**Holographic cube desk companion**

**What it is**
A small talking gadget for the desk. An animated face seems to float in a clear cube, under a head that tilts up for cleaning.

**Who it's for**
People who use a voice assistant at their desk and want something to look at and talk to. It's a premium studio product, about 1,000 a year.

**Picture and voice**
- Colour picture at least 20 mm square, upright to a viewer in front, with the desk visible behind it
- Listens, speaks, and connects by Wi-Fi and Bluetooth
- One control to talk, worked by one finger (3 N) without the free-standing product tipping, sliding or tilting

**Size and mass**
- At most 60 mm wide, 55 mm deep and 85 mm high when shut
- At most 260 g

**Handling**
- People will lift it by the head: the cube mustn't swing
- A hand leaning on the middle of the top with 50 N does no harm
- The head opens at least 75 degrees without tools and stays where it's left above 30 degrees
- Forced past its open end, the joint takes 0.5 N m
- With the head open it doesn't tip on a 10 degree slope

**Power**
- Any 5 V, 1 A USB-C charger; plug bodies up to 12.35 × 6.5 mm must fit
- Two hours of use away from the cable

**Surroundings and looks**
- Indoor desk; household dust must not settle on the screen
- No screws or sockets on front, sides or top

**Repair**
- The battery can be replaced, and the head taken off the cube, with small hand tools

**Open**
Processes and suppliers.

# The design

## What the brief loads

The hard part is a joint on glass that must hold, yield and open. Four cases size it. Masses are estimates: 160 g of glass, 4 g of hinge, 69 g of head.

- **Head's own weight:** 0.68 N × 21 mm = 14 mN m about a hinge at the cube's front edge.
- **Lifted by the head:** 1.6 N × 18 mm = 29 mN m from the hanging cube with the head held level, and 1.6 N × 30.5 mm = 49 at the worst slant.
- **Leaning hand:** 50 N × 21.75 mm = 1.09 N m.
- **Forced open:** 0.5 N m, from the brief.

## Cube, hinge edge and head

| Choice | Taken | Rejected, and why |
|---|---|---|
| Optics | Solid beam-splitter cube | Hollow glass box with a half mirror: at about 50 g, the open head puts the centre of mass over the front edge |
| Cube size | 40 mm | 50 mm: 125 cm³ × 2.5 = 313 g. 30 mm: a 20 mm picture leaves 3.7 mm for the foot, and 0.5 N m gives 11 MPa in the bond |
| Hinge edge | Top front | Top rear: opening turns the rear socket and its cable down toward the desk |
| Level position | Sprung detent that yields | Friction and a hard stop: the hand's 1.09 N m gives 8 MPa in the bond |
| Head | Aluminium with a plastic top | All plastic: the screw that holds the hinge spring's 36 N would sit in a thread that creeps |

The splitter's diagonal rises from the bottom front edge to the top rear edge, so a screen facing down is seen from the front. Firmware mirrors the picture. The panel is 1.3 inch, 23.4 mm square, 9.2 mm above the glass. The face appears 9.2 + 40/1.52 = 35.5 mm behind the front face; every millimetre of gap adds to that.

## A hinge that clicks and gives way

The barrel is 7.4 mm across and clears the glass by 0.9 mm. Its middle knuckle has a foot of 19.4 × 6.5 mm, bonded between the cube's bevel and the light path. The foot's section modulus is 19.4 × 6.5²/6 = 137 mm³, so 0.5 N m gives 3.7 MPa.

Two 3.98 mm stub shafts turn in acetal bushes. A spring (12.7 N/mm, squeezed 2.35 mm) pushes a chisel cam with 30 N into a 45 degree V in the right shaft. With friction of 0.1, leaving the V takes 30 N × 1.22 × 1.9 mm = 70 mN m. The bush's flange adds 0.2 × 30 N × 2.5 mm = 15, and the cam's guide a little more: about 90 mN m. That is nearly twice what the hanging cube asks at its worst slant.

Past about 18 degrees the cam rides on the shaft's end. The flange alone then brakes with 0.2 × 36 N × 2.5 mm = 18 mN m, against at most about 10 from the head.

Pressed down, the head rides up the V. After 8.4 degrees two rubber bumpers meet the cube's rear edge, and it springs back when released. The dip lengthens the hand's lever to 25.7 mm, so the bumpers take 50 × 25.7/37.2 = 35 N; the foot takes the rest in compression, plus no more than the detent's torque.

At 90 degrees two wings on the middle knuckle stop the head. They bear 3.4 mm from the axis: 500/3.4 = 147 N. One wing alone would see 147 × 1.2/0.52 = 340 MPa, which 7075-T6 stands and 6061-T6 doesn't.

## Twenty-seven millimetres of head

No wire crosses the hinge, so everything electrical lives in the head. From below:

- plate, foam, display and carrier deck: 5.4 mm
- cell: 6 mm
- pad and film: 1.6 mm
- board: 1 mm
- radio module: 3.2 mm
- foam, antenna and gap: 8.3 mm
- top cover: 1.5 mm

The antenna sets the height. It needs distance from metal, so it lies right under the plastic cover, 8 mm above the module and at least 11 mm from the shell's opening.

The button is flush in the top, 13.6 mm behind the hinge. Pressed at its rear rim, it makes 3 N × 17.6 mm + 14 = 67 mN m, still below the detent. A silicone tip takes up travel after the click.

## Pieces at 1,000 a year

| Piece | Material | Process and what it asks |
|---|---|---|
| Head shell | Aluminium 6061-T6 | Milled, tumbled, anodised; no casting tool, and an alloy that anodises evenly |
| Middle knuckle | Aluminium 7075-T6 | Milled from bar; bores from both ends |
| Shafts, cam | Stainless 420 | Turned, milled, hardened, ground |
| Spring | Spring steel | Coiled, closed ends |
| Bushes, button plunger | Acetal | Turned |
| Top cover, bottom plate | PC | Moulded in two-part tools; drafted walls |
| Carrier | PC-ABS | Moulded the same way |
| Gasket, seal, pad, spacer | Foam | Cut from sheet |
| Button tip | Silicone | Cut from sheet |
| Insulating sheet | PET | Die cut |
| Main board | FR4 | Four layers, all parts on top |

Bought: splitter cube, display, window glass, 0.4 Ah cell, speaker, antenna, radio module, connectors, switch, ground finger, dowel, screws, clip and bumpers.

## Leads and assembly

The display's flex folds round the carrier's right edge. Three cell wires and two speaker wires run up the left edge to keyed plugs; a thin coaxial lead loops up to the antenna.

1. Fit spring, cam, dowel and bushes in the middle knuckle, and try its torque on a test shaft.
2. Build the stack on the carrier in the open, plug it in and test it.
3. Raise the stack into the shell and slide it back 0.6 mm, so that the USB socket enters the wall.
4. Screw on the plate; tape in the top cover with its button.
5. Join the hinge with shafts and set screws.
6. Bond the foot to the glass in a jig that levels the head.

For service, the set screws face the rear when the head is open. Undone, they let a magnet draw out the shafts, and the head comes off. Four plate screws then free the stack, and four board screws the cell.

## Verdicts

| Target | Verdict |
|---|---|
| Picture 20 mm, upright, desk behind | Met: 23.4 mm; firmware sets it upright, and the splitter lets the desk show through |
| 60 × 55 × 85 mm | Met: 53 × 46.7 × 73.5 mm, barrel included |
| 260 g | Met by estimate: 233 g |
| One-finger control | Hinge met by calculation: 67 against 90 mN m. Tipping too: the button's rim is 2.1 mm outside the cube's base, so 3 N × 2.1 mm = 6 against 2.3 N × 19.2 mm = 44 mN m; a press straight down doesn't slide it. Open: about 0.6 degrees of play in the cam's guide, which needs a closer fork unless the buyer allows it |
| Lifted by the head | Met by calculation with the head shut: at most 49 against 90 mN m. Missed with it open, where friction alone can't hold the cube: before release, the flange's 18 mN m must rise above 49, and the detent with it, or the head won't spring back from its dip. The model still has the weaker flange friction and detent |
| 50 N on top | The bond sees at most about 90/137 = 0.7 MPa, against the 3.7 to be proved at the open stop; the hinge carries 50 − 35 = 15 N. The cover sags about 0.155 × 50 × 35.3²/(2300 × 1.5³) = 1.2 mm onto the antenna's foam; to be tested |
| Opens 75 degrees, stays above 30 | Met: 90 degrees; holds from about 18, friction to be tested |
| 0.5 N m at the open stop | 3.7 MPa in the bond; to be proved by test |
| 10 degree slope, open | Met by estimate: centre of mass 9 mm inside the front edge and 34 mm up, so about 15 degrees |
| 5 V, 1 A; plug body | Met by estimate: 0.2 A for charging, 0.3 A for the amplifier and 0.39 A at 3.3 V make 0.9 A at most, given 5.1 kΩ from each of the socket's CC pins to ground, which the circuit notes don't list yet; the recess is 13.2 × 7.3 mm |
| Two hours | To be tested: 0.4 Ah at an estimated 0.16 A is 2.5 h |
| Voice, Wi-Fi, Bluetooth | To be tested; the antenna's match must be measured in the metal head |
| Dust | Foam gasket between plate and display; to be tested |
| No screws or sockets in view | Met: they are below or at the rear |
| Battery and head removable | Met |
| 1,000 a year, premium | Not costed |

Some weak spots stay open; the first three and the last must be put to the buyer:

- **Two hands to open.** A hinge that carries the cube is stronger than the cube's weight can hold down, so the other hand steadies the glass.
- **Cleaning from behind.** The front hinge opens the gap toward the rear.
- **Rear overhang.** Once the head has dipped onto its bumpers, about 2.3 N × 18/9.6 = 4 N on its top rear edge tips the product. The cure is a base that reaches further back.
- **Spring length.** An error of 0.2 mm changes the spring's force by 9 %, hence the torque test.
- **Bare glass on the desk.** There are no feet, so grit can scratch the cube; thin clear ones would prevent it.

design.py (build123d, millimetres) builds the pieces and their assembly, and ends with product, the parts list, where each made piece names the folder of its shop programs. Its other words: bodies: what moves as one, the first standing still; joins: how the copies of a body hold; joints: a tree, each at 0 in the pose drawn; holds_by: the pair that keeps a setting, or hand, or load; flexible: thin and springy; stops: copies that meet at the end of a range; followers: pushed along until they touch; springs: their two ends; cables: drawn only; order: each copy with the way it comes from, and how far; show: about six seconds of the product at work; yearly: how many are made in a year; spec: the ratings, loads, sizes and flows of such a product; tolerances: datums, sizes and fits that matter, by piece. Part 1 of 2:

FILE: design.py
"""Holographic cube desk companion: a screen in a tilting head shines down into a beam-splitter cube."""
import math

from build123d import *


# Cube
CUBE = 40
BEVEL = 0.8
BOND = 0.1  # toughened UV acrylate on silane primer under the hinge foot, cured in a jig that levels the head

# Head. Its pieces have their origin on the cube's upright axis; heights count from its underside.
HEAD_Z = 46.5
HEAD_W = 53
HEAD_H = 27
FRONT_Y = -17.5
REAR_Y = 25
CORNER_R = 5
EDGE = 0.8
WALL = 1.5
SEAT_Z = 5.4  # faces of the corner bosses
BOSS_CUT = 10  # legs of the corner bosses
POCKET_R = 4.2
UNDERCUT_R, UNDERCUT_X, UNDERCUT_H = 8, 9.5, 19  # thins the front wall above the hinge sill
COVER_T, RIM = 1.5, 1.6  # the plastic top cover, let in flush inside the rim
LEDGE_W, LEDGE_T, OPENING_DEPTH = 2, 1, 4  # its ledge, and the opening for the radio

# Hinge, centred on head and cube, and as long as the cube's edge. Its pieces have their origin on the axis.
AXIS_Y = -18
AXIS_Z = 44.6
BARREL_D = 7.4
HINGE_L = CUBE
NOTCH_W = 20
NOTCH_TOP = 4.7  # above the axis
KNUCKLE_GAP = 0.3
BLEND_R = 0.5
BORE_D, MOUTH = 4, 0.25  # in the outer knuckles; its chamfer is the ring round the shaft's head
LEAD_IN = 0.3
KNUCKLE_EDGE = 0.2
OUTER_EDGE_FROM, MIDDLE_EDGE_FROM, MIDDLE_EDGE_TO = 135, 70, 235  # degrees from the rear: the chamfers stop short of head, wings and foot
FOOT_FRONT, FOOT_BLEND = -1.2, 1
FOOT_REAR = 5.3
WING_FRONT, WING_X, WING_Z, WING_TOP = 3.1, 11.8, -0.5, 1.1  # open stops at both ends of the heel
RELIEF_X, RELIEF_R = 13.3, 1.3  # room for the wings in the outer knuckles
TILT = 90

# Inside the hinge, a spring presses a cam into a V in the right shaft, and the middle knuckle's left bush against the outer knuckle.
# With 0.1 of friction on the greased cam and 0.2 on the flange, the head clicks in at level and takes 90 mN m to leave it either way:
# the head weighs 14 mN m, and the cube hangs with 29 when the head is picked up. From 18 degrees on it stays put by 23 mN m of friction.
# Pressed down, the head rides up the cam until its bumpers land on the glass, and springs back, so that a hand can't prise the foot off.
SHAFT_D, SHAFT_L = BORE_D - 0.02, 12.4  # two stub shafts, whose heads close the barrel
SHAFT_EDGE, NOSE_L = 0.15, 0.5  # nose
VEE_DEPTH, CREST = 0.75, 0.5  # flanks at 45 degrees
SET_SCREW, SET_SCREW_L, SET_POINT, SET_X = 2, 2.5, 0.4, 16.7  # ISO 4027 M2, from below: its cone locates and clocks the shaft
SEAT_D, SEAT_DRILL, SEAT_RUN_OUT = 5, 4.8, 0.5  # in the middle knuckle
WEB_X, WEB_T, WEB_HOLE = -5.9, 0.8, 2.5  # the spring's seat
BUSH_L, BUSH_BORE, FLANGE_D, FLANGE_T = 2.4, 4.1, 6, 0.25
BUSH_D = SEAT_D + 0.05  # pressing closes the bore by as much, which leaves the shaft 0.05 to 0.12 of play
CAM_D, CAM_L, CAM_NOSE_D, CAM_EDGE = SEAT_D - 0.1, 5.9, 3.9, 0.2  # the cam floats in its seat and follows the dowel
KEY_AT, KEY_D, KEY_L = (3.75, 0.6), 2, 6  # ISO 8734 dowel, up through the foot
FORK_W, FORK_DEPTH = KEY_D + 0.02, 3.4  # its ground fork slides on the dowel, with 0.6 degrees of play
SPRING_WIRE, SPRING_D, SPRING_COILS, SPRING_FREE = 0.8, 4.6, 6, 10.5  # 12.7 N/mm: 30 N at level, 36 N with the cam lifted

# Bottom plate and optics
PLATE_T, PLATE_PLAY = 2, 0.1
DRAFT = 1
ROOT_R = 0.3
ACTIVE = 23.4  # 1.3 inch panel, 240 x 240
APERTURE = ACTIVE + 1
WINDOW_L, WINDOW_W, WINDOW_T, WINDOW_PLAY = 30, 26, 0.7, 0.2
PLATE_BOSS_D, WELL_D, WELL_DEPTH, SCREW_HOLE = 6.5, 4.4, 2.8, 2.3
PLATE_SCREW, PLATE_SCREW_L, PITCH = 2, 6, 0.4  # ISO 7045 M2
TAP_DRILL, TAP_DEPTH, TAP_DRILL_DEPTH = 1.6, 4.2, 5.4
PIN_D, PIN_H, PIN_HOLE = 1.8, 3.2, 1.95  # locate the carrier and key the plate
PINS = [(-15, 21.2), (19.2, -5.6)]
BUMPER_D, BUMPER_TIP, BUMPER_T, BUMPER_SUNK = 6, 5, 1.5, 0.5  # self-adhesive rubber
BUMPER_X, BUMPER_Y, BRACE_Y, BRACE_L = 15, 18.5, 18, 39  # the brace takes their load to the rear screws
GRILLE_SLOTS, GRILLE_PITCH, GRILLE_W = 5, 2.4, 1.2
FOAM, FOAM_SQUEEZED = 1, 0.7
GASKET_X, GASKET_REAR, GASKET_CORNER = 24.5, 15.5, 8
DISPLAY_W, DISPLAY_L, DISPLAY_T = 26.2, 29.2, 1.5
FLEX_W, FLEX_T, FLEX_R, FLEX_BEND_X = 6.5, 0.3, 3, 21

# Carrier
DECK_T, RIB, RIB_H, RIB_L = 1.2, 1.1, 1, 19
SLIDE = 0.6  # the stack is slid back by this much, so that the socket enters the wall
VESTIGE = 0.5  # room for the gate's remains on the front edge
POST_D, POST_HOLE = 3.6, 1.3
POSTS = [(x, y) for x in (-15, 15) for y in (-8.5, 17.5)]
SPEAKER_AT, SPEAKER_W, SPEAKER_L, SPEAKER_T = (-19.7, 4.5), 8, 15, 3
SOUND_W, SOUND_L = 5, 12
MIC_AT, MIC_PORT, CHIMNEY_D, SEAL_D, SEAL_BORE = (19.5, 10.5), 1.4, 3.8, 4.5, 1.5
FLEX_NOTCH_X, FLEX_NOTCH_W = 17, 8
CELL_Y, CELL_W, CELL_L, CELL_T = 3.7, 25, 30, 6  # size 602530
CRADLE_L, CRADLE_H, CRADLE_PLAY = 16, 2.5, 0.3  # four ribs round the cell

# Board and what is plugged into it
BOARD_Z, BOARD_T = 13, 1
BOARD_W, BOARD_FRONT, BOARD_REAR, BOARD_CUT = 44, -13, 23, 8
BOARD_HOLE, BOARD_SCREW, BOARD_SCREW_L, BOARD_PORT = 1.8, 1.6, 5, 0.5
MODULE_AT, MODULE_H, COAX_AT = (0, -2.4), 3.2, (-6, -7.1)  # ESP32-S3-WROOM-1U, and its U.FL socket from there
ANTENNA_Y, ANTENNA_L, ANTENNA_W, ANTENNA_T = 1.5, 23, 7, 0.2  # under the top cover, 11 mm or more from shell and board
SPACER_Y, SPACER_W, SPACER_H = 3.2, 6, 8  # holds the antenna up off the module
FPC_AT, FPC_SLOT_Z, FPC_FLOOR = (16.5, 0), 0.8, 1  # 12 ways at 0.5
CELL_SOCKET_AT, SPEAKER_SOCKET_AT = (-18.4, 8), (-18.4, 1.3)
SH_OFFSET, SH_DEPTH, SH_H, SH_FLOOR, SH_MATED, SH_GRIP = 0.45, 2.9, 4.25, 1.3, 6.3, 0.04  # JST SH, top entry
USB_W, USB_H, USB_L = 8.94, 3.26, 7.35  # USB Type-C receptacle
USB_MOUTH_Y = 24
PORT_H = 1.65  # socket and reset switch above the board
USB_HOLE_W, USB_HOLE_H, USB_HOLE_R = 9.8, 4.1, 1.6
PLUG_W, PLUG_H, PLUG_R, PLUG_DEPTH = 13.2, 7.3, 2, 0.9  # clears the 12.35 x 6.5 body of a USB Type-C plug
RESET_AT, RESET_HOLE = (-10.4, 21), 1.2  # reset switch behind a pinhole
FINGER_AT, FINGER_W, FINGER_L, FINGER_T = (-6.45, 21.8), 1.2, 1.4, 0.12  # grounds the shell
FINGER_H, FINGER_PRESS = 4, 0.4
FILM_W, FILM_L, FILM_T, FILM_R = 25, 33, 0.25, 3
PAD_W, PAD_L, PAD_T, PAD_R = 14, 20, 2, 2

# Button: flush in the top, over the cube and close to the hinge, so that its 3 N neither tip the product nor move the head
BUTTON_AT, BUTTON_D, BUTTON_T = (-17.3, -4.4), 8, 1.5
BUTTON_PLAY, BUTTON_STROKE = 0.1, 0.9  # it clicks at 0.6; the floor of its well takes a harder press
PLUNGER_D, PLUNGER_PLAY = 3.9, 0.2
BUTTON_GAP, BUTTON_DISH, GUIDE_WALL, GUIDE_L = 0.2, 0.5, 1.1, 4
CLIP_GROOVE, CLIP_D, CLIP_T, CLIP_PLAY = 2.3, 6, 0.6, 0.1  # DIN 6799
TIP_HOLE, TIP_L, TIP_PROUD = 2, 2, 1  # silicone, 14 N/mm: takes up what is left of the stroke after the click
TIP_D = TIP_HOLE + 0.1
SWITCH_H, SWITCH_TRAVEL = 1.9, 0.25  # top-push tactile switch, 4.2 x 2.8

# Worked out
BARREL_R = BARREL_D / 2
DROP = HEAD_Z - AXIS_Z  # axis below the head's underside
FOOT_Z = CUBE + BOND - AXIS_Z
KNUCKLE_L = NOTCH_W - 2 * KNUCKLE_GAP
KNUCKLE_X = FLANGE_T - KNUCKLE_GAP  # the spring takes up the end play
SHAFT_X = HINGE_L / 2 - SHAFT_L
LIFT = VEE_DEPTH - CREST / 2
CAM_X = SHAFT_X + LIFT
CAM_NOSE_L = (CAM_NOSE_D - CREST) / 2
SPRING_X = KNUCKLE_X + WEB_X
SPRING_L = CAM_X - CAM_L - SPRING_X
DIMPLE_R = BARREL_R - SET_SCREW_L - SET_POINT / 2  # apex of the set screw's seat, from the axis
LANDING = (CUBE / 2 - BEVEL - AXIS_Y, AXIS_Z - CUBE)  # the cube's rear edge, behind and below the axis
OVERTRAVEL = round(math.degrees(math.atan2(LANDING[1], LANDING[0]) + math.asin((DROP + BUMPER_SUNK - BUMPER_T) / math.hypot(*LANDING))), 1)
BUMPERS = [(side * BUMPER_X, BUMPER_Y) for side in (-1, 1)]
HEAD_Y, HEAD_L = (FRONT_Y + REAR_Y) / 2, REAR_Y - FRONT_Y
INNER_X, INNER_Y, INNER_R = HEAD_W / 2 - WALL, REAR_Y - WALL, CORNER_R - WALL
SILL_Y = AXIS_Y + BARREL_R
COVER_Z = HEAD_H - COVER_T
ROOF_Z = COVER_Z - LEDGE_T
SCREWS = [(s * (INNER_X - INNER_R), y) for s in (-1, 1) for y in (SILL_Y + INNER_R, INNER_Y - INNER_R)]
DECK_FRONT = SILL_Y + SLIDE + VESTIGE
DECK_Z = SEAT_Z - DECK_T
DISPLAY_Z = DECK_Z - DISPLAY_T
BOARD_Y, BOARD_TOP = (BOARD_FRONT + BOARD_REAR) / 2, BOARD_Z + BOARD_T
PORT_Z = BOARD_TOP + PORT_H
USB_AT = (0, USB_MOUTH_Y - USB_L / 2)
SPACER_Z = BOARD_TOP + MODULE_H
ANTENNA_Z = SPACER_Z + SPACER_H
TIP_Z = BOARD_TOP + SWITCH_H + BUTTON_PLAY
PLUNGER_L = HEAD_H - TIP_Z - TIP_PROUD
BUTTON_WELL = BUTTON_T + BUTTON_STROKE
CLIP_DEPTH = BUTTON_WELL + GUIDE_L  # end of the guide, below the top
UP = (Align.CENTER, Align.CENTER, Align.MIN)
DOWN = (Align.CENTER, Align.CENTER, Align.MAX)


def octagon(half, front, rear, cut):
    """Corners of a rectangle with its four corners cut at 45 degrees, anticlockwise."""
    right = [(half - cut, front), (half, front + cut), (half, rear - cut), (half - cut, rear)]
    return right + [(-x, y) for x, y in reversed(right)]


def tangent_from(y, z, side):
    """Where a line from (y, z) touches the barrel."""
    angle = math.atan2(z, y) + side * math.acos(BARREL_R / math.hypot(y, z))
    return BARREL_R * math.cos(angle), BARREL_R * math.sin(angle)


def point_of(d, angle=118):
    """Length of a drill's point."""
    return d / 2 / math.tan(math.radians(angle / 2))


def board_outline():
    return octagon(BOARD_W / 2, BOARD_FRONT, BOARD_REAR, BOARD_CUT)


def gasket_outline():
    front, step = SILL_Y + 3 * PLATE_PLAY, GASKET_X - GASKET_CORNER
    return [(-step, front), (step, front), (step, -FLEX_NOTCH_W / 2), (GASKET_X, -FLEX_NOTCH_W / 2), (GASKET_X, GASKET_REAR),
            (-GASKET_X, GASKET_REAR), (-GASKET_X, -FLEX_NOTCH_W / 2), (-step, -FLEX_NOTCH_W / 2)]


def make_prism(keep):
    """Half of the cube. The coated diagonal rises from the bottom front edge to the top rear edge."""
    with BuildPart() as prism:
        Box(CUBE, CUBE, CUBE)
        chamfer(prism.edges(), BEVEL)
        split(bisect_by=Plane(origin=(0, 0, 0), z_dir=(0, -1, 1)), keep=keep)
    return prism.part


def make_upper_prism():
    return make_prism(Keep.TOP)


def make_lower_prism():
    return make_prism(Keep.BOTTOM)


def barrel_edge(x, outward, size, start, end):
    """What a chamfer takes off the barrel's end at x, between two angles from the rear."""
    with BuildPart() as edge:
        with BuildSketch(Plane.XY.rotated((start, 0, 0))):
            with BuildLine():
                Polyline((x + outward * size, BARREL_R - 2 * size), (x + outward * size, BARREL_R + size), (x - outward * 2 * size, BARREL_R + size), close=True)
            make_face()
        revolve(axis=Axis.X, revolution_arc=end - start)
    return edge.part


def make_head_shell():
    axis = Plane(origin=(0, AXIS_Y, -DROP), x_dir=(0, 1, 0), z_dir=(1, 0, 0))
    rear = Plane(origin=(0, REAR_Y, PORT_Z), x_dir=(1, 0, 0), z_dir=(0, -1, 0))
    with BuildPart() as shell:
        with BuildSketch():
            with Locations((0, HEAD_Y)):
                RectangleRounded(HEAD_W, HEAD_L, CORNER_R)
        extrude(amount=HEAD_H)
        levels = shell.edges().group_by(Axis.Z)
        chamfer(levels[0] + levels[-1], EDGE)

        # Barrel, blended into the front face
        with BuildSketch(axis):
            Circle(BARREL_R)
            Rectangle(BARREL_R, BARREL_R + BLEND_R, align=(Align.MIN, Align.MIN))
            with Locations((0, BARREL_R + BLEND_R)):
                Circle(BLEND_R, mode=Mode.SUBTRACT)
        extrude(amount=HINGE_L / 2, both=True)
        with BuildSketch(axis):
            Circle(BORE_D / 2)
        extrude(amount=HINGE_L / 2, both=True, mode=Mode.SUBTRACT)

        # Notch for the middle knuckle; the reliefs beside it give the open stop
        with Locations((0, AXIS_Y, NOTCH_TOP - DROP)):
            Box(NOTCH_W, 2 * BARREL_D, 2 * BARREL_D, align=DOWN, mode=Mode.SUBTRACT)
        with BuildSketch():
            with Locations((0, AXIS_Y + WING_Z + BARREL_R)):
                RectangleRounded(2 * RELIEF_X, BARREL_D, RELIEF_R)
        extrude(amount=-BARREL_D, mode=Mode.SUBTRACT)

        # Each outer knuckle: chamfers on both ends and on the bore's mouth, and a tapped hole for the set screw
        for side in (-1, 1):
            with Locations((0, AXIS_Y, -DROP)):
                add(barrel_edge(side * HINGE_L / 2, side, LEAD_IN, OUTER_EDGE_FROM, 360), mode=Mode.SUBTRACT)
                add(barrel_edge(side * NOTCH_W / 2, -side, LEAD_IN, OUTER_EDGE_FROM, 270), mode=Mode.SUBTRACT)
            with Locations(Location((side * HINGE_L / 2, AXIS_Y, -DROP), (0, side * 90, 0))):
                Cone(BORE_D / 2, BORE_D / 2 + MOUTH, MOUTH, align=DOWN, mode=Mode.SUBTRACT)
            with Locations((side * SET_X, AXIS_Y, -DROP)):
                Cylinder(SET_SCREW / 2, BARREL_D, align=DOWN, mode=Mode.SUBTRACT)

        # Rebate for plate and carrier, and the room above it
        with BuildSketch():
            with Locations((0, (SILL_Y + INNER_Y) / 2)):
                RectangleRounded(2 * INNER_X, INNER_Y - SILL_Y, INNER_R)
        extrude(amount=SEAT_Z, mode=Mode.SUBTRACT)
        with BuildSketch(Plane.XY.offset(SEAT_Z)) as room:
            Polygon(*octagon(INNER_X, SILL_Y, INNER_Y, BOSS_CUT), align=None)
            fillet(room.vertices(), POCKET_R)
        extrude(amount=ROOF_Z - SEAT_Z, mode=Mode.SUBTRACT)
        with BuildSketch(Plane.XY.offset(ROOF_Z)):
            with Locations((0, FRONT_Y + WALL + UNDERCUT_R)):
                SlotCenterToCenter(2 * UNDERCUT_X, 2 * UNDERCUT_R)
        extrude(amount=-UNDERCUT_H, mode=Mode.SUBTRACT)

        # Rebate for the top cover, and the opening inside its ledge
        for inset, radius, depth in ((RIM, CORNER_R - RIM, COVER_T), (RIM + LEDGE_W, POCKET_R, OPENING_DEPTH)):
            with BuildSketch(Plane.XY.offset(HEAD_H)):
                with Locations((0, HEAD_Y)):
                    RectangleRounded(HEAD_W - 2 * inset, HEAD_L - 2 * inset, radius)
            extrude(amount=-depth, mode=Mode.SUBTRACT)

        # Tapped holes for the plate screws
        with Locations(*[(x, y, SEAT_Z) for x, y in SCREWS]):
            Cylinder(PLATE_SCREW / 2, TAP_DEPTH, align=UP, mode=Mode.SUBTRACT)
            Cylinder(TAP_DRILL / 2, TAP_DRILL_DEPTH, align=UP, mode=Mode.SUBTRACT)

        # Rear wall: USB Type-C port and reset pinhole
        with BuildSketch(rear):
            RectangleRounded(PLUG_W, PLUG_H, PLUG_R)
        extrude(amount=PLUG_DEPTH, mode=Mode.SUBTRACT)
        with BuildSketch(rear):
            RectangleRounded(USB_HOLE_W, USB_HOLE_H, USB_HOLE_R)
            with Locations((RESET_AT[0], 0)):
                Circle(RESET_HOLE / 2)
        extrude(amount=WALL, mode=Mode.SUBTRACT)
    return shell.part


def make_middle_knuckle():
    toe = (FOOT_FRONT, -math.sqrt(BARREL_R**2 - FOOT_FRONT**2))
    heel = (FOOT_REAR, WING_Z)
    shoulder = tangent_from(*heel, 1)
    with BuildPart() as knuckle:
        # Barrel, foot and heel, out to the ends of the wings
        with BuildSketch(Plane.YZ) as section:
            with BuildLine():
                Polyline(toe, (FOOT_FRONT, FOOT_Z), (FOOT_REAR, FOOT_Z), heel, shoulder)
                ThreePointArc(shoulder, (-BARREL_R, 0), toe)
            make_face()
            fillet(section.vertices().sort_by_distance((*toe, 0))[0], FOOT_BLEND)
        extrude(amount=WING_X, both=True)

        # Each end: the wing, whose underside stops the open head, is left standing; seat of the bush
        for side, floor in ((-1, WEB_X - WEB_T), (1, WEB_X)):
            end, depth = side * KNUCKLE_L / 2, KNUCKLE_L / 2 - side * floor
            with BuildSketch(Plane.YZ.offset(end)):
                Circle(2 * BARREL_D)
                with Locations((WING_FRONT, WING_Z)):
                    Rectangle(BARREL_R, WING_TOP - WING_Z, align=(Align.MIN, Align.MIN), mode=Mode.SUBTRACT)
            extrude(amount=side * WING_X, mode=Mode.SUBTRACT)
            add(barrel_edge(end, side, KNUCKLE_EDGE, MIDDLE_EDGE_FROM, MIDDLE_EDGE_TO), mode=Mode.SUBTRACT)
            with Locations(Location((end, 0, 0), (0, side * 90, 0))):
                Cylinder(SEAT_DRILL / 2, depth, align=DOWN, mode=Mode.SUBTRACT)
                Cylinder(SEAT_D / 2, depth - SEAT_RUN_OUT, align=DOWN, mode=Mode.SUBTRACT)
                Cone(SEAT_D / 2, SEAT_D / 2 + LEAD_IN / 2, LEAD_IN / 2, align=DOWN, mode=Mode.SUBTRACT)

        # Vent in the web, and the dowel's hole
        with Locations(Plane.YZ):
            Cylinder(WEB_HOLE / 2, KNUCKLE_L, mode=Mode.SUBTRACT)
        with Locations((*KEY_AT, FOOT_Z)):
            Cylinder(KEY_D / 2, -FOOT_Z, align=UP, mode=Mode.SUBTRACT)
            Cone(KEY_D / 2 + LEAD_IN / 2, KEY_D / 2, LEAD_IN / 2, align=UP, mode=Mode.SUBTRACT)
    return knuckle.part


def turned(*profile):
    """A piece turned about z, from its (radius, z) corners."""
    with BuildPart() as piece:
        with BuildSketch(Plane.XZ):
            with BuildLine():
                Polyline(*profile, close=True)
            make_face()
        revolve(axis=Axis.Z)
    return piece.part


def make_hinge_shaft():
    """Journal, cam seat and end cap in one; z = 0 at the nose. Its set screw undone, it slides out of the barrel."""
    r = SHAFT_D / 2
    with BuildPart() as shaft:
        add(turned((0, 0), (r - SHAFT_EDGE, 0), (r, NOSE_L), (r, SHAFT_L - SHAFT_EDGE), (r - SHAFT_EDGE, SHAFT_L), (0, SHAFT_L)))
        with BuildSketch(Plane.YZ):
            Polygon((-VEE_DEPTH, 0), (VEE_DEPTH, 0), (0, VEE_DEPTH), align=None)
        extrude(amount=SHAFT_D, both=True, mode=Mode.SUBTRACT)
        with Locations(Location((DIMPLE_R, 0, SET_X - SHAFT_X), (0, 90, 0))):
            Cone(0, r, r, align=UP, mode=Mode.SUBTRACT)
    return shaft.part


def make_detent_cam():
    """A chisel nose on a forked slider; z = 0 at the crest."""
    r, nose = CAM_D / 2, CAM_NOSE_D / 2
    with BuildPart() as cam:
        add(turned((0, -CAM_L), (r - CAM_EDGE, -CAM_L), (r, CAM_EDGE - CAM_L), (r, -CAM_NOSE_L), (nose, -CAM_NOSE_L), (nose, 0), (0, 0)))
        with BuildSketch(Plane.YZ):
            Polygon((CREST / 2, 0), (nose, -CAM_NOSE_L), (CAM_NOSE_D - CREST / 2, 0), align=None)
            mirror(about=Plane.YZ)
        extrude(amount=CAM_D, both=True, mode=Mode.SUBTRACT)
        with Locations((0, KEY_AT[1], -CAM_L)):
            Box(2 * CAM_D, FORK_W, FORK_DEPTH, align=UP, mode=Mode.SUBTRACT)
    return cam.part


def make_detent_spring():
    with BuildPart() as spring:
        with BuildSketch():
            Circle(SPRING_D / 2)
            Circle(SPRING_D / 2 - SPRING_WIRE, mode=Mode.SUBTRACT)
        extrude(amount=SPRING_L)
    return spring.part


def make_hinge_bush():
    """Bearing and friction washer in one; z = 0 under the flange."""
    r, bore, flange, edge = BUSH_D / 2, BUSH_BORE / 2, FLANGE_D / 2, LEAD_IN / 2
    return turned((bore, -BUSH_L), (r - edge, -BUSH_L), (r, -BUSH_L + LEAD_IN), (r, 0), (flange, 0), (flange, FLANGE_T - edge),
                  (flange - edge, FLANGE_T), (bore + edge, FLANGE_T), (bore, FLANGE_T - edge))


def make_button_plunger():
    """z = 0 at the top face."""
    head, r, groove, hole = BUTTON_D / 2, PLUNGER_D / 2, CLIP_GROOVE / 2, TIP_HOLE / 2
    upper, lower, floor = CLIP_PLAY - CLIP_DEPTH, -CLIP_DEPTH - CLIP_T, TIP_L - TIP_PROUD - PLUNGER_L
    return turned((0, floor), (hole, floor), (hole, -PLUNGER_L), (r - LEAD_IN / 2, -PLUNGER_L), (r, LEAD_IN - PLUNGER_L), (r, lower), (groove, lower),
                  (groove, upper), (r, upper), (r, -BUTTON_T), (head, -BUTTON_T), (head, -LEAD_IN), (head - LEAD_IN, 0), (0, 0))


def make_button_tip():
    with BuildPart() as tip:
        Cylinder(TIP_D / 2, TIP_L, align=UP)
    return tip.part


def drafted(outline, wide, narrow, angle=DRAFT):
    """A moulded feature: the outline at height wide, narrowing toward height narrow."""
    with BuildPart() as feature:
        extrude(outline.sketch, amount=abs(narrow - wide), dir=(0, 0, 1), taper=angle)
        if narrow < wide:
            mirror(about=Plane.XY, mode=Mode.REPLACE)
    return Pos(0, 0, wide) * feature.part


def cones(d, places, wide, narrow, angle=DRAFT):
    """Round moulded features: d across at height wide, narrowing toward height narrow."""
    height = abs(narrow - wide)
    with BuildPart() as features:
        with Locations(*[Location((x, y, wide), (180 * (narrow < wide), 0, 0)) for x, y in places]):
            Cone(d / 2, d / 2 - height * math.tan(math.radians(angle)), height, align=UP)
    return features.part


def roots(piece, z, d):
    """The circles, d across, in which bosses meet the face at height z."""
    return [edge for edge in piece.edges().filter_by(GeomType.CIRCLE).filter_by_position(Axis.Z, z, z) if math.isclose(2 * edge.radius, d)]


def make_button_well():
    """The room that the plunger takes in the top cover."""
    well, bore, floor = BUTTON_D / 2 + BUTTON_GAP, (PLUNGER_D + PLUNGER_PLAY) / 2, COVER_T - BUTTON_WELL
    mouth = well + (BUTTON_WELL - BUTTON_DISH) * math.tan(math.radians(DRAFT))
    with BuildPart() as room:
        with Locations(BUTTON_AT):
            add(turned((0, floor - GUIDE_L), (bore, floor - GUIDE_L), (bore, floor - LEAD_IN), (bore + LEAD_IN, floor), (well, floor),
                       (mouth, COVER_T - BUTTON_DISH), (mouth + BUTTON_DISH, COVER_T), (0, COVER_T)))
    return room.part


def make_top_cover():
    """Plastic, as the antenna's window in the metal head; it guides and stops the button. z = 0 on the ledge."""
    inset, base = RIM + PLATE_PLAY, COVER_T - BUTTON_WELL - GUIDE_WALL
    with BuildSketch() as outline:
        with Locations((0, HEAD_Y)):
            RectangleRounded(HEAD_W - 2 * inset, HEAD_L - 2 * inset, CORNER_R - inset)
    with BuildPart() as cover:
        add(drafted(outline, 0, COVER_T))
        add(cones(BUTTON_D + 2 * (BUTTON_GAP + GUIDE_WALL), [BUTTON_AT], 0, base))
        guide = PLUNGER_D + PLUNGER_PLAY + 2 * GUIDE_WALL
        add(cones(guide, [BUTTON_AT], base, COVER_T - CLIP_DEPTH))
        fillet(roots(cover, base, guide), ROOT_R)
        add(make_button_well(), mode=Mode.SUBTRACT)
    return cover.part


def make_plate_wells():
    """The room that screw heads and bumpers take in the bottom plate."""
    with BuildPart() as wells:
        add(cones(WELL_D, SCREWS, 0, WELL_DEPTH))
        add(cones(BUMPER_D + 2 * LEAD_IN, BUMPERS, 0, BUMPER_SUNK))
    return wells.part


def make_bottom_plate():
    with BuildSketch() as outline:
        with Locations((0, (SILL_Y + INNER_Y) / 2)):
            RectangleRounded(2 * (INNER_X - PLATE_PLAY), INNER_Y - SILL_Y - 2 * PLATE_PLAY, INNER_R - PLATE_PLAY)
    with BuildSketch() as openings:
        RectangleRounded(APERTURE, APERTURE, 1)
        with Locations(SPEAKER_AT):
            with GridLocations(0, GRILLE_PITCH, 1, GRILLE_SLOTS):
                SlotOverall(SOUND_W, GRILLE_W)
        with Locations(MIC_AT):
            Circle(MIC_PORT / 2)
    with BuildSketch() as seat:
        RectangleRounded(WINDOW_L + 2 * WINDOW_PLAY, WINDOW_W + 2 * WINDOW_PLAY, 1)
    with BuildSketch() as brace:
        with Locations((0, BRACE_Y)):
            Rectangle(BRACE_L, RIB)
    with BuildPart() as plate:
        add(drafted(outline, 0, PLATE_T))

        # Bosses that clamp the carrier, the brace between the rear ones, and the pins that locate it
        add(cones(PLATE_BOSS_D, SCREWS, PLATE_T, DECK_Z))
        add(drafted(brace, PLATE_T, DECK_Z))
        add(cones(PIN_D, PINS, PLATE_T, PLATE_T + PIN_H, DRAFT / 2))
        chamfer(plate.edges().group_by(Axis.Z)[-1], LEAD_IN)
        fillet(roots(plate, PLATE_T, PIN_D), ROOT_R)
        add(make_plate_wells(), mode=Mode.SUBTRACT)
        add(cones(SCREW_HOLE, SCREWS, DECK_Z, WELL_DEPTH), mode=Mode.SUBTRACT)

        # Aperture, speaker grille and microphone port; seat of the window
        add(drafted(openings, PLATE_T, 0), mode=Mode.SUBTRACT)
        add(drafted(seat, PLATE_T, PLATE_T - WINDOW_T), mode=Mode.SUBTRACT)
    return plate.part


def make_carrier():
    """Display below the deck; speaker, cell and board above it; z = 0 under the deck."""
    rear, rim = INNER_Y - PLATE_PLAY, DISPLAY_W / 2
    duct, chimney, posts = PLATE_T + FOAM_SQUEEZED - DECK_Z, BOARD_Z - FOAM_SQUEEZED - DECK_Z, BOARD_Z - DECK_Z
    (x0, y0), (x1, y1) = PINS
    with BuildSketch() as deck:
        with Locations((0, (DECK_FRONT + rear) / 2)):
            RectangleRounded(2 * (INNER_X - PLATE_PLAY), rear - DECK_FRONT, INNER_R)
    with BuildSketch() as ribs:
        with Locations((-rim - RIB / 2, 0)):
            Rectangle(RIB, RIB_L)
        with Locations((2, rim + RIB / 2)):
            Rectangle(RIB_L, RIB)
    with BuildSketch() as ducts:
        with Locations(SPEAKER_AT):
            RectangleRounded(SOUND_W + 2 * DECK_T, SOUND_L + 2 * DECK_T, 1 + DECK_T)
        with Locations(MIC_AT):
            Circle(CHIMNEY_D / 2)
    with BuildSketch() as stops:
        with Locations(SPEAKER_AT):
            with GridLocations(0, SPEAKER_L + RIB + 2 * PLATE_PLAY, 1, 2):
                Rectangle(SOUND_W, RIB)
    with BuildSketch() as cradle:
        with Locations((0, CELL_Y)):
            with GridLocations(CELL_W + RIB + 2 * CRADLE_PLAY, 0, 2, 1):
                Rectangle(RIB, CRADLE_L)
            with GridLocations(0, CELL_L + RIB + 2 * CRADLE_PLAY, 1, 2):
                Rectangle(CRADLE_L, RIB)
    with BuildSketch() as passages:
        with Locations(SPEAKER_AT):
            RectangleRounded(SOUND_W, SOUND_L, 1)
        with Locations(MIC_AT):
            Circle(MIC_PORT / 2)
    with BuildSketch() as openings:
        with Locations(*SCREWS):
            Circle(SCREW_HOLE / 2 + PLATE_PLAY)
        with Locations(PINS[0]):
            Circle(PIN_HOLE / 2)
        with Locations(PINS[1]):
            SlotOverall(PIN_HOLE + SLIDE, PIN_HOLE, rotation=math.degrees(math.atan2(y1 - y0, x1 - x0)))
        with Locations((INNER_X, 0)):
            RectangleRounded(2 * (INNER_X - FLEX_NOTCH_X), FLEX_NOTCH_W, 1)
    with BuildPart() as carrier:
        add(drafted(deck, 0, DECK_T))

        # Below: two ribs square the display up, and the sound ducts reach down to the gasket
        add(drafted(ribs, 0, -RIB_H))
        add(drafted(ducts, 0, duct))

        # Above: speaker stops, the cell's cradle, microphone chimney and board posts
        add(drafted(stops, DECK_T, DECK_T + RIB_H))
        add(drafted(cradle, DECK_T, DECK_T + CRADLE_H))
        add(cones(CHIMNEY_D, [MIC_AT], DECK_T, chimney))
        add(cones(POST_D, POSTS, DECK_T, posts))
        fillet(roots(carrier, DECK_T, POST_D) + roots(carrier, DECK_T, CHIMNEY_D), ROOT_R)
        add(cones(POST_HOLE, POSTS, posts, 0, DRAFT / 2), mode=Mode.SUBTRACT)

        # Screw holes, a hole and a slot for the pins, ways for the flex and the sound
        add(drafted(openings, DECK_T, 0), mode=Mode.SUBTRACT)
        add(drafted(passages, chimney, duct, DRAFT / 2), mode=Mode.SUBTRACT)
    return carrier.part


def make_dust_gasket():
    """Seals display, speaker duct and microphone duct to the plate; drawn at its free thickness."""
    with BuildPart() as gasket:
        with BuildSketch() as outline:
            Polygon(*gasket_outline(), align=None)
            fillet(outline.vertices(), 1)
            RectangleRounded(APERTURE, APERTURE, 1, mode=Mode.SUBTRACT)
            with Locations(SPEAKER_AT):
                RectangleRounded(SOUND_W, SOUND_L, 1, mode=Mode.SUBTRACT)
            with Locations(MIC_AT):
                Circle(SEAL_BORE / 2, mode=Mode.SUBTRACT)
        extrude(amount=FOAM)
    return gasket.part


def make_microphone_seal():
    with BuildPart() as seal:
        with BuildSketch():
            Circle(SEAL_D / 2)
            Circle(SEAL_BORE / 2, mode=Mode.SUBTRACT)
        extrude(amount=FOAM)
    return seal.part


def make_insulating_sheet():
    with BuildPart() as film:
        with BuildSketch():
            RectangleRounded(FILM_W, FILM_L, FILM_R)
        extrude(amount=FILM_T)
    return film.part


def make_cell_pad():
    """Between cell and film, and lifted out with them: it presses the cell into its cradle and lets it swell. Drawn at its free thickness."""
    with BuildPart() as pad:
        with BuildSketch():
            RectangleRounded(PAD_W, PAD_L, PAD_R)
        extrude(amount=PAD_T)
    return pad.part


def make_antenna_spacer():
    """Closed-cell foam, which the radio sees as air."""
    with BuildPart() as spacer:
        with BuildSketch():
            RectangleRounded(ANTENNA_L, SPACER_W, 1)
        extrude(amount=SPACER_H)
    return spacer.part


def make_main_board():
    with BuildPart() as board:
        with BuildSketch():
            Polygon(*board_outline(), align=None)
            with Locations(*POSTS):
                Circle(BOARD_HOLE / 2, mode=Mode.SUBTRACT)
            with Locations(MIC_AT):
                Circle(BOARD_PORT / 2, mode=Mode.SUBTRACT)
        extrude(amount=BOARD_T)
    return board.part


# Bought parts


def make_display_window():
    with BuildPart() as window:
        with BuildSketch():
            RectangleRounded(WINDOW_L, WINDOW_W, 1)
        extrude(amount=WINDOW_T)
    return window.part


def make_display():
    """Face down on z = 0, the active area about the origin; its flex is folded up into the connector."""
    low, high = DISPLAY_T / 2, BOARD_TOP + FPC_SLOT_Z - DISPLAY_Z
    with BuildPart() as display:
        with Locations(((DISPLAY_L - DISPLAY_W) / 2, 0)):
            Box(DISPLAY_L, DISPLAY_W, DISPLAY_T, align=UP)
        with BuildSketch(Plane.XZ):
            with Locations((FLEX_BEND_X, (low + high) / 2)):
                SlotOverall(high - low + FLEX_T, 2 * FLEX_R + FLEX_T, rotation=90)
                SlotOverall(high - low - FLEX_T, 2 * FLEX_R - FLEX_T, rotation=90, mode=Mode.SUBTRACT)
                Rectangle(2 * FLEX_R, 2 * high, align=(Align.MAX, Align.CENTER), mode=Mode.SUBTRACT)
            for z, start in ((low, DISPLAY_L - DISPLAY_W / 2), (high, FPC_AT[0] + FPC_FLOOR)):
                with Locations((start, z)):
                    Rectangle(FLEX_BEND_X - start, FLEX_T, align=(Align.MIN, Align.CENTER))
        extrude(amount=FLEX_W / 2, both=True)
    return display.part


def make_display_connector():
    """Hirose FH12, 9.1 x 5.6 x 2 with its latch shut; mouth toward -y."""
    with BuildPart() as connector:
        with Locations((0, -1.1)):
            Box(9.1, 4.6, 2, align=UP)
        with Locations((0, -3.9, 1)):
            Box(8.9, 1, 1, align=UP)
        with Locations((0, -FPC_FLOOR, FPC_SLOT_Z)):
            Box(FLEX_W + 0.1, 4, FLEX_T, align=(Align.CENTER, Align.MAX, Align.CENTER), mode=Mode.SUBTRACT)
    return connector.part


def make_radio_module():
    with BuildPart() as module:
        Box(18, 19.2, 0.8, align=UP)
        with BuildSketch(Plane.XY.offset(0.8)):
            Rectangle(15.8, 17.4)
            with Locations(COAX_AT):
                Rectangle(4.6, 4.6, mode=Mode.SUBTRACT)
        extrude(amount=MODULE_H - 0.8)
        with Locations((*COAX_AT, 0.8)):
            Cylinder(1, 1.25, align=UP)
    return module.part


def make_antenna_plug():
    """U.FL plug; z = 0 on the module's board."""
    with BuildPart() as plug:
        with Locations((0, 0, 0.35)):
            Cylinder(1.35, 2.1, align=UP)
        with Locations((0, -1.6, 1.9)):
            Box(1.3, 2, 1.1)
        Cylinder(1, 1.25, align=UP, mode=Mode.SUBTRACT)
    return plug.part


def make_antenna():
    """Fed in the middle of its front edge; z = 0 on its adhesive back."""
    with BuildPart() as antenna:
        Box(ANTENNA_L, ANTENNA_W, ANTENNA_T, align=UP)
        with Locations((0, 1 - ANTENNA_W / 2)):
            Box(2, 2, 1, align=DOWN)
    return antenna.part


def make_usb_socket():
    """USB Type-C receptacle, mouth toward -y."""
    mouth = Plane.XZ.offset(USB_L / 2)
    with BuildPart() as socket:
        with BuildSketch(mouth):
            with Locations((0, PORT_H)):
                RectangleRounded(USB_W, USB_H, 1.3)
        extrude(amount=-USB_L)
        with Locations((0, 1)):
            Box(USB_W, USB_L - 2, PORT_H, align=UP)
        with BuildSketch(mouth):
            with Locations((0, PORT_H)):
                SlotOverall(8.34, 2.56)
        extrude(amount=-6.2, mode=Mode.SUBTRACT)
        with Locations((0, 0.3, PORT_H)):
            Box(6.7, 4.8, 0.7)
    return socket.part


def make_switch_body():
    with BuildPart() as switch:
        Box(4.2, 2.8, 1.4, align=UP)
        with Locations((0, 0, SWITCH_H - 1 - SWITCH_TRAVEL)):
            Cylinder(0.85, 1, align=UP, mode=Mode.SUBTRACT)
    return switch.part


def make_switch_stem():
    with BuildPart() as stem:
        with Locations((0, 0, SWITCH_H)):
            Cylinder(0.8, 1, align=DOWN)
    return stem.part


def make_ground_finger():
    """Side-contact spring, drawn free; it bears on a bare patch of the rear wall."""
    heel, tip = FINGER_L / 2, INNER_Y + FINGER_PRESS - FINGER_AT[1] - FINGER_T / 2
    with BuildPart() as finger:
        with BuildSketch(Plane.YZ.offset(-FINGER_W / 2)):
            with BuildLine():
                FilletPolyline((-heel, FINGER_T / 2), (heel, FINGER_T / 2), (tip, FINGER_H), (tip - 0.5, FINGER_H + 0.8), radius=0.3)
            trace(line_width=FINGER_T)
        extrude(amount=FINGER_W, dir=(1, 0, 0))
    return finger.part


def sh_tongue(ways, grip=0):
    """Section of a JST SH plug, with its two key ribs."""
    with BuildSketch(Plane.XY.offset(SH_FLOOR)) as tongue:
        with Locations((0, SH_OFFSET)):
            Rectangle(ways + 0.6 + grip, 1.8 + grip)
        with Locations((0, SH_OFFSET + 0.6)):
            Rectangle(ways + 1.2, 0.6)
    return tongue.sketch


def make_socket(ways):
    with BuildPart() as socket:
        with Locations((0, SH_OFFSET)):
            Box(ways + 2, SH_DEPTH, SH_H, align=UP)
        extrude(sh_tongue(ways), amount=SH_H, mode=Mode.SUBTRACT)
    return socket.part


def make_plug(ways):
    with BuildPart() as plug:
        extrude(sh_tongue(ways, SH_GRIP), amount=SH_MATED - SH_FLOOR)
        with Locations((0, SH_OFFSET, SH_MATED)):
            Box(ways + 2, SH_DEPTH, 1.2, align=DOWN)
    return plug.part


def make_speaker():
    """Diaphragm down, inside an adhesive rim."""
    with BuildPart() as speaker:
        with BuildSketch():
            RectangleRounded(SPEAKER_W, SPEAKER_L, 1)
        extrude(amount=SPEAKER_T)
        with BuildSketch():
            RectangleRounded(SOUND_W, SOUND_L, 1)
        extrude(amount=0.4, mode=Mode.SUBTRACT)
    return speaker.part


def make_cell():
    with BuildPart() as cell:
        Box(CELL_W, CELL_L, CELL_T, align=UP)
        fillet(cell.edges().filter_by(Axis.Y), 1.5)
    return cell.part


def make_bumper():
    with BuildPart() as bumper:
        Cone(BUMPER_TIP / 2, BUMPER_D / 2, BUMPER_T, align=DOWN)
    return bumper.part


def make_cam_dowel():
    with BuildPart() as dowel:
        Cylinder(KEY_D / 2, KEY_L, align=UP)
        chamfer(dowel.edges().filter_by(GeomType.CIRCLE), KEY_D / 10)
    return dowel.part


def make_button_clip():
    with BuildPart() as clip:
        with BuildSketch():
            Circle(CLIP_D / 2)
            Circle(CLIP_GROOVE / 2, mode=Mode.SUBTRACT)
            Rectangle(CLIP_D, 0.85 * CLIP_GROOVE, align=(Align.MIN, Align.CENTER), mode=Mode.SUBTRACT)
        extrude(amount=CLIP_T)
    return clip.part


def make_set_screw():
    r, cone = SET_SCREW / 2, (SET_SCREW - SET_POINT) / 2
    with BuildPart() as screw:
        add(turned((0, -SET_SCREW_L), (SET_POINT / 2, -SET_SCREW_L), (r, cone - SET_SCREW_L), (r, -PITCH / 2), (r - PITCH / 2, 0), (0, 0)))
        with BuildSketch():
            RegularPolygon(0.45, 6, major_radius=False)
        extrude(amount=-0.8, mode=Mode.SUBTRACT)
    return screw.part


def make_pan_screw(d, length, head_d, head_h, tip_d, tip_l):
    with BuildPart() as screw:
        add(turned((0, -length), (tip_d / 2, -length), (d / 2, tip_l - length), (d / 2, 0), (head_d / 2, 0),
                   (head_d / 2, 0.45 * head_h), (0.3 * head_d, head_h), (0, head_h)))
        with BuildSketch(Plane.XY.offset(head_h)):
            Rectangle(head_d / 2, d / 5)
            Rectangle(d / 5, head_d / 2)
        extrude(amount=-head_h / 2, mode=Mode.SUBTRACT)
    return screw.part


def make_plate_screw():
    return make_pan_screw(PLATE_SCREW, PLATE_SCREW_L, 4, 1.6, 1.5, 0.25)


def make_board_screw():
    return make_pan_screw(BOARD_SCREW, BOARD_SCREW_L, 3, 1.3, 0.3, 1.3)


def in_head(x, y, z, turn=(0, 0, 0)):
    return Location((x, y, HEAD_Z + z), turn)


def on_board(at, turn=0):
    return in_head(*at, BOARD_TOP, (0, 0, turn))


def on_axis(x, turn=0, spin=0):
    return Location((x, AXIS_Y, AXIS_Z), (0, turn, spin))

if __name__ == "__main__":
    bush, shaft, set_screw, bumper = make_hinge_bush(), make_hinge_shaft(), make_set_screw(), make_bumper()
    plate_screw, board_screw = make_plate_screw(), make_board_screw()
    assembly = Compound(children=[
        Location((0, 0, CUBE / 2)) * make_lower_prism(),  # Lower prism-1
        Location((0, 0, CUBE / 2)) * make_upper_prism(),  # Upper prism-1
        on_axis(KNUCKLE_X) * make_middle_knuckle(),  # Middle knuckle-1
        on_axis(SPRING_X, 90) * make_detent_spring(),  # Detent spring-1
        on_axis(CAM_X, 90) * make_detent_cam(),  # Detent cam-1
        on_axis(KNUCKLE_X) * Location((*KEY_AT, FOOT_Z)) * make_cam_dowel(),  # Cam dowel-1
        *[on_axis(KNUCKLE_X + side * KNUCKLE_L / 2, side * 90) * bush for side in (-1, 1)],  # Hinge bush
        in_head(0, 0, 0) * make_head_shell(),  # Head shell-1
        *[on_axis(side * SHAFT_X, side * 90, 90 - side * 90) * shaft for side in (-1, 1)],  # Hinge shaft
        *[Location((side * SET_X, AXIS_Y, AXIS_Z - BARREL_R), (180, 0, 0)) * set_screw for side in (-1, 1)],  # Set screw
        in_head(0, 0, COVER_Z) * make_top_cover(),  # Top cover-1
        in_head(*BUTTON_AT, HEAD_H) * make_button_plunger(),  # Button plunger-1
        in_head(*BUTTON_AT, HEAD_H - CLIP_DEPTH - CLIP_T) * make_button_clip(),  # Button clip-1
        in_head(*BUTTON_AT, TIP_Z) * make_button_tip(),  # Button tip-1
        in_head(0, 0, DECK_Z) * make_carrier(),  # Carrier-1
        in_head(0, 0, DISPLAY_Z) * make_display(),  # Display-1
        in_head(*SPEAKER_AT, SEAT_Z) * make_speaker(),  # Speaker-1
        in_head(0, CELL_Y, SEAT_Z) * make_cell(),  # Cell-1
        in_head(0, CELL_Y, BOARD_Z - FILM_T - PAD_T) * make_cell_pad(),  # Cell pad-1
        in_head(0, BOARD_Y, BOARD_Z - FILM_T) * make_insulating_sheet(),  # Insulating sheet-1
        in_head(*MIC_AT, BOARD_Z - FOAM_SQUEEZED) * make_microphone_seal(),  # Microphone seal-1
        in_head(0, 0, BOARD_Z) * make_main_board(),  # Main board-1
        on_board(MODULE_AT) * make_radio_module(),  # Radio module-1
        on_board(USB_AT, 180) * make_usb_socket(),  # USB socket-1
        on_board(FPC_AT, 90) * make_display_connector(),  # Display connector-1
        on_board(BUTTON_AT) * make_switch_body(),  # Switch body-1
        on_board(BUTTON_AT) * make_switch_stem(),  # Switch stem-1
        on_board(FINGER_AT) * make_ground_finger(),  # Ground finger-1
        on_board(CELL_SOCKET_AT, 90) * make_socket(3),  # Cell socket-1
        on_board(CELL_SOCKET_AT, 90) * make_plug(3),  # Cell plug-1
        on_board(SPEAKER_SOCKET_AT, 90) * make_socket(2),  # Speaker socket-1
        on_board(SPEAKER_SOCKET_AT, 90) * make_plug(2),  # Speaker plug-1
        on_board(MODULE_AT) * Location((*COAX_AT, 0.8), (0, 0, -90)) * make_antenna_plug(),  # Antenna plug-1
        in_head(0, SPACER_Y, SPACER_Z) * make_antenna_spacer(),  # Antenna spacer-1
        in_head(0, ANTENNA_Y, ANTENNA_Z) * make_antenna(),  # Antenna-1
        *[on_board(at) * board_screw for at in POSTS],  # Board screw
        in_head(0, 0, 0) * make_bottom_plate(),  # Bottom plate-1
        in_head(0, 0, PLATE_T - WINDOW_T) * make_display_window(),  # Display window-1
        in_head(0, 0, PLATE_T) * make_dust_gasket(),  # Dust gasket-1
        *[in_head(x, y, BUMPER_SUNK) * bumper for x, y in BUMPERS],  # Bumper
        *[in_head(x, y, WELL_DEPTH, (180, 0, 0)) * plate_screw for x, y in SCREWS],  # Plate screw
    ])


def lead(d, finish, *points):
    """A wire in the head, through (x, y, height, direction)."""
    return {"d": d, "finish": finish, "through": [["head", [x, y, HEAD_Z + z], list(way)] for x, y, z, way in points]}


def cell_lead(k, colour):
    """Out of the cell's side, over the speaker and round the board's left edge; it is plugged in with the stack in the open."""
    x, y, top = CELL_SOCKET_AT[0] - SH_OFFSET, CELL_SOCKET_AT[1] - k, BOARD_TOP + SH_MATED
    edge, bend = -BOARD_W / 2 - 1.8, 3
    low = BOARD_Z - bend
    return lead(0.8, colour, (-CELL_W / 2, y + 3, low - 0.4, (-1, 0, 0)), (edge + bend, y, low, (-1, 0, 0)), (edge, y, BOARD_Z, (0, 0, 1)),
                (edge, y, top, (0, 0, 1)), ((edge + x) / 2, y, top + (x - edge) / 2, (1, 0, 0)), (x, y, top, (0, 0, -1)))


def speaker_lead(k, colour):
    x, y, top = SPEAKER_SOCKET_AT[0] - SH_OFFSET, SPEAKER_SOCKET_AT[1] + k, BOARD_TOP + SH_MATED
    edge = -BOARD_W / 2 - 1.2
    return lead(0.6, colour, (edge, y, SEAT_Z + SPEAKER_T, (0, 0, 1)), (edge, y, top, (0, 0, 1)),
                ((edge + x) / 2, y, top + (x - edge) / 2, (1, 0, 0)), (x, y, top, (0, 0, -1)))


def antenna_lead():
    """One loop up from the module, and square on to the antenna."""
    x, y = COAX_AT[0] - 2.6, MODULE_AT[1] + COAX_AT[1]
    low, top, bend = BOARD_TOP + 2.7, ANTENNA_Z - 0.5, 4
    radius = (top - low) / 2
    return lead(0.8, "black plastic", (x, y, low, (-1, 0, 0)), (x - radius, y, low + radius, (0, 0, 1)), (x, y, top, (1, 0, 0)),
                (-bend, y, top, (1, 0, 0)), (0, y + bend, top, (0, 1, 0)), (0, ANTENNA_Y - ANTENNA_W / 2, top, (0, 1, 0)))


def copies(name, count):
    return [f"{name}-{k + 1}" for k in range(count)]


SPLITTER = "beam-splitter cube 40 mm, 50:50, non-polarising, six faces polished"
SWITCH = "tactile switch, top push, C&K KMR231NGLFS, 3 N, 32 V 50 mA"
ON_BOARD = ["Radio module-1", "USB socket-1", "Display connector-1", "Switch body-1", "Cell socket-1", "Speaker socket-1", "Ground finger-1"]
ANODISED = "#262628 anodised aluminium"

product = {
    "name": "Holographic cube desk companion",
    "yearly": 1000,
    "pieces": {
        "Lower prism": {"bought": SPLITTER, "material": "glass", "finish": "clear", "grams": 80},
        "Upper prism": {"bought": SPLITTER, "material": "glass", "finish": "clear", "grams": 80},
        "Head shell": {"folder": "head_shell", "material": "aluminium 6061-T6", "finish": ANODISED},
        "Middle knuckle": {"folder": "middle_knuckle", "material": "aluminium 7075-T6", "finish": ANODISED},
        "Hinge shaft": {"folder": "hinge_shaft", "material": "stainless steel 420", "finish": "blackened steel"},
        "Detent cam": {"folder": "detent_cam", "material": "stainless steel 420", "finish": "stainless steel"},
        "Detent spring": {"folder": "detent_spring", "material": "spring steel", "finish": "blackened steel"},
        "Hinge bush": {"folder": "hinge_bush", "material": "acetal (POM)", "finish": "black plastic"},
        "Button plunger": {"folder": "button_plunger", "material": "acetal (POM)", "finish": "black plastic"},
        "Button tip": {"folder": "button_tip", "material": "silicone", "finish": "black rubber"},
        "Top cover": {"folder": "top_cover", "material": "PC", "finish": "#262628 plastic"},
        "Bottom plate": {"folder": "bottom_plate", "material": "PC", "finish": "black plastic"},
        "Carrier": {"folder": "carrier", "material": "PC-ABS", "finish": "black plastic"},
        "Dust gasket": {"folder": "dust_gasket", "material": "foam", "finish": "black foam"},
        "Microphone seal": {"folder": "microphone_seal", "material": "foam", "finish": "black foam"},
        "Cell pad": {"folder": "cell_pad", "material": "foam", "finish": "black foam"},
        "Antenna spacer": {"folder": "antenna_spacer", "material": "foam", "finish": "black foam"},
        "Insulating sheet": {"folder": "insulating_sheet", "material": "PET", "finish": "#c8821e plastic"},
        "Main board": {"folder": "main_board", "material": "FR4", "finish": "green plastic"},
        "Display window": {"bought": "cover glass 30 x 26 x 0.7, anti-reflection coated", "material": "glass", "finish": "clear", "grams": 1.4},
        "Display": {"bought": "IPS LCD display 1.3 inch 240 x 240, ST7789, 12-way flex, 3.3 V 0.15 W", "finish": "#1d3a40 plastic", "grams": 2.5},
        "Speaker": {"bought": "micro speaker 15 x 8 x 3, 8 ohm 0.7 W", "finish": "dark grey plastic", "grams": 1.2},
        "Antenna": {"bought": "flexible antenna 2.4 GHz, 23 x 7, with coaxial lead", "finish": "black plastic", "grams": 0.3},
        "Antenna plug": {"bought": "U.FL plug", "finish": "brass", "grams": 0.05},
        "Cell": {"bought": "lithium polymer cell 602530, 3.7 V 0.4 Ah, with protection circuit and thermistor", "finish": "aluminium", "grams": 8.5},
        "Radio module": {"bought": "ESP32-S3-WROOM-1U-N16R8 module, 3.3 V", "finish": "stainless steel", "grams": 2},
        "USB socket": {"bought": "USB-C socket GCT USB4105, 5 V 3 A", "finish": "stainless steel", "grams": 0.7},
        "Display connector": {"bought": "FPC connector Hirose FH12-12S-0.5SH", "finish": "#e6dcc0 plastic", "grams": 0.2},
        "Switch body": {"bought": SWITCH, "finish": "stainless steel", "grams": 0.08},
        "Switch stem": {"bought": SWITCH, "finish": "black plastic", "grams": 0.01},
        "Ground finger": {"bought": "SMD spring finger contact, side contact, beryllium copper, gold plated", "finish": "brass", "grams": 0.01, "flexible": True},
        "Cell socket": {"bought": "JST SH socket BM03B-SRSS-TB, 1 A", "finish": "#e6dcc0 plastic", "grams": 0.1},
        "Cell plug": {"bought": "JST SH plug SHR-03V-S-B, 1 A", "finish": "white plastic", "grams": 0.05},
        "Speaker socket": {"bought": "JST SH socket BM02B-SRSS-TB, 1 A", "finish": "#e6dcc0 plastic", "grams": 0.1},
        "Speaker plug": {"bought": "JST SH plug SHR-02V-S-B, 1 A", "finish": "white plastic", "grams": 0.05},
        "Cam dowel": {"bought": "dowel pin ISO 8734 2 m6 x 6, hardened", "material": "steel", "finish": "stainless steel", "grams": 0.15},
        "Set screw": {"bought": "set screw ISO 4027 M2 x 2.5, cone point, with thread lock", "material": "steel", "finish": "blackened steel", "grams": 0.04,
                      "threads": [{"male": True, "d": SET_SCREW, "pitch": PITCH, "from": [0, 0, 0], "to": [0, 0, (SET_SCREW - SET_POINT) / 2 - SET_SCREW_L]}]},
        "Button clip": {"bought": "DIN6799 2.3"},
        "Bumper": {"bought": "FOOT 6x1.5"},
        "Board screw": {"bought": "TAPPING 1.6x5"},
        "Plate screw": {"bought": "ISO7045 M2x6", "finish": "blackened steel"},
    },
    "bodies": {
        "cube": ["Lower prism-1", "Upper prism-1", "Middle knuckle-1", "Cam dowel-1", "Detent spring-1", *copies("Hinge bush", 2)],
        "cam": ["Detent cam-1"],
        "head": ["Head shell-1", *copies("Hinge shaft", 2), *copies("Set screw", 2), "Top cover-1", "Insulating sheet-1", "Cell pad-1", "Cell-1",
                 "Carrier-1", "Display-1", "Speaker-1", "Antenna-1", "Antenna spacer-1", "Microphone seal-1", "Main board-1", *ON_BOARD,
                 "Cell plug-1", "Speaker plug-1", "Antenna plug-1", *copies("Board screw", 4), "Bottom plate-1", "Display window-1",
                 "Dust gasket-1", *copies("Bumper", 2), *copies("Plate screw", 4)],
        "plunger": ["Button plunger-1", "Button clip-1", "Button tip-1"],
        "stem": ["Switch stem-1"],
    },
    "joins": [
        ["Middle knuckle-1", "Upper prism-1", "glue"],
        *[[name, "Middle knuckle-1", "press"] for name in copies("Hinge bush", 2)],
        ["Cam dowel-1", "Middle knuckle-1", "press"],
        ["Button tip-1", "Button plunger-1", "press"],
        ["Button clip-1", "Button plunger-1", "snap"],
        # Apart from the hinge foot, glue is pressure-sensitive tape or an adhesive back, drawn without thickness
        ["Top cover-1", "Head shell-1", "glue"],
        ["Cell pad-1", "Cell-1", "glue"],
        ["Insulating sheet-1", "Cell pad-1", "glue"],
        ["Antenna spacer-1", "Radio module-1", "glue"],
        ["Antenna-1", "Antenna spacer-1", "glue"],
        *[[name, "Carrier-1", "glue"] for name in ("Display-1", "Speaker-1", "Microphone seal-1")],
        *[[name, "Main board-1", "solder"] for name in ON_BOARD],
        # The plugs come off by hand: the JST ones hold by a friction lock, the U.FL one snaps on
        ["Cell plug-1", "Cell socket-1", "press"],
        ["Speaker plug-1", "Speaker socket-1", "press"],
        ["Antenna plug-1", "Radio module-1", "press"],
        *[[name, "Bottom plate-1", "glue"] for name in ("Display window-1", "Dust gasket-1", *copies("Bumper", 2))],
    ],
    "joints": [
        {"name": "tilt", "type": "hinge", "on": "cube", "moves": "head", "at": [0, AXIS_Y, AXIS_Z], "axis": [1, 0, 0], "range": [-OVERTRAVEL, TILT],
         "holds_by": ["Detent cam-1", "Hinge shaft-2"]},
        {"name": "detent", "type": "slide", "on": "cube", "moves": "cam", "at": [CAM_X, AXIS_Y, AXIS_Z], "axis": [-1, 0, 0], "range": [0, LIFT]},
        {"name": "button", "type": "slide", "on": "head", "moves": "plunger", "at": [*BUTTON_AT, HEAD_Z + HEAD_H], "axis": [0, 0, -1],
         "range": [0, BUTTON_STROKE]},
        {"name": "switch", "type": "slide", "on": "head", "moves": "stem", "at": [*BUTTON_AT, HEAD_Z + BOARD_TOP + SWITCH_H], "axis": [0, 0, -1],
         "range": [0, SWITCH_TRAVEL]},
    ],
    "followers": [{"joint": "detent", "between": ["Detent cam-1", "Hinge shaft-2"], "toward": -1},
                  {"joint": "switch", "between": ["Switch stem-1", "Button tip-1"], "toward": -1}],
    "springs": [{"copy": "Detent spring-1", "from": ["cube", [SPRING_X, AXIS_Y, AXIS_Z]], "to": ["cam", [SPRING_X + SPRING_L, AXIS_Y, AXIS_Z]]}],
    "stops": [
        {"joint": "tilt", "at": -OVERTRAVEL, "between": ["Bumper-1", "Upper prism-1"]},
        {"joint": "tilt", "at": TILT, "between": ["Head shell-1", "Middle knuckle-1"]},
        {"joint": "button", "at": 0, "between": ["Button clip-1", "Top cover-1"]},
        {"joint": "button", "at": BUTTON_STROKE, "between": ["Button plunger-1", "Top cover-1"]},
        {"joint": "switch", "at": SWITCH_TRAVEL, "between": ["Switch stem-1", "Switch body-1"]},
    ],
    # Rails:
    #   5 V from the USB socket through a resettable fuse and a surge diode: 0.35 A in use while charging, 0.7 A at most
    #   cell, 3.7 V, charged at 0.2 A by the BQ21040, which reads its thermistor; three-way lead; about 2.5 hours of use
    #   system, 3.4 to 4.7 V, from USB through a diode or from the cell through a MOSFET: amplifier 0.3 A peak, regulator
    #   3.3 V, 0.39 A peak, from the TLV75733: radio module, display, motion sensor, microphone, and the clamp of the USB data lines
    # Display: SPI and a backlight MOSFET, by its flex. Speaker: MAX98357A, two-way lead. Antenna: coaxial lead to the module.
    # Motion sensor (I2C), microphone (I2S), button (IO0) and reset switch (EN) sit on the board. Nothing crosses the hinge.
    # The ground finger ties the shell to the circuit's ground.
    "cables": [
        cell_lead(-1, "black plastic"), cell_lead(0, "yellow plastic"), cell_lead(1, "red plastic"),
        speaker_lead(-0.5, "black plastic"), speaker_lead(0.5, "red plastic"),
        antenna_lead(),
    ],
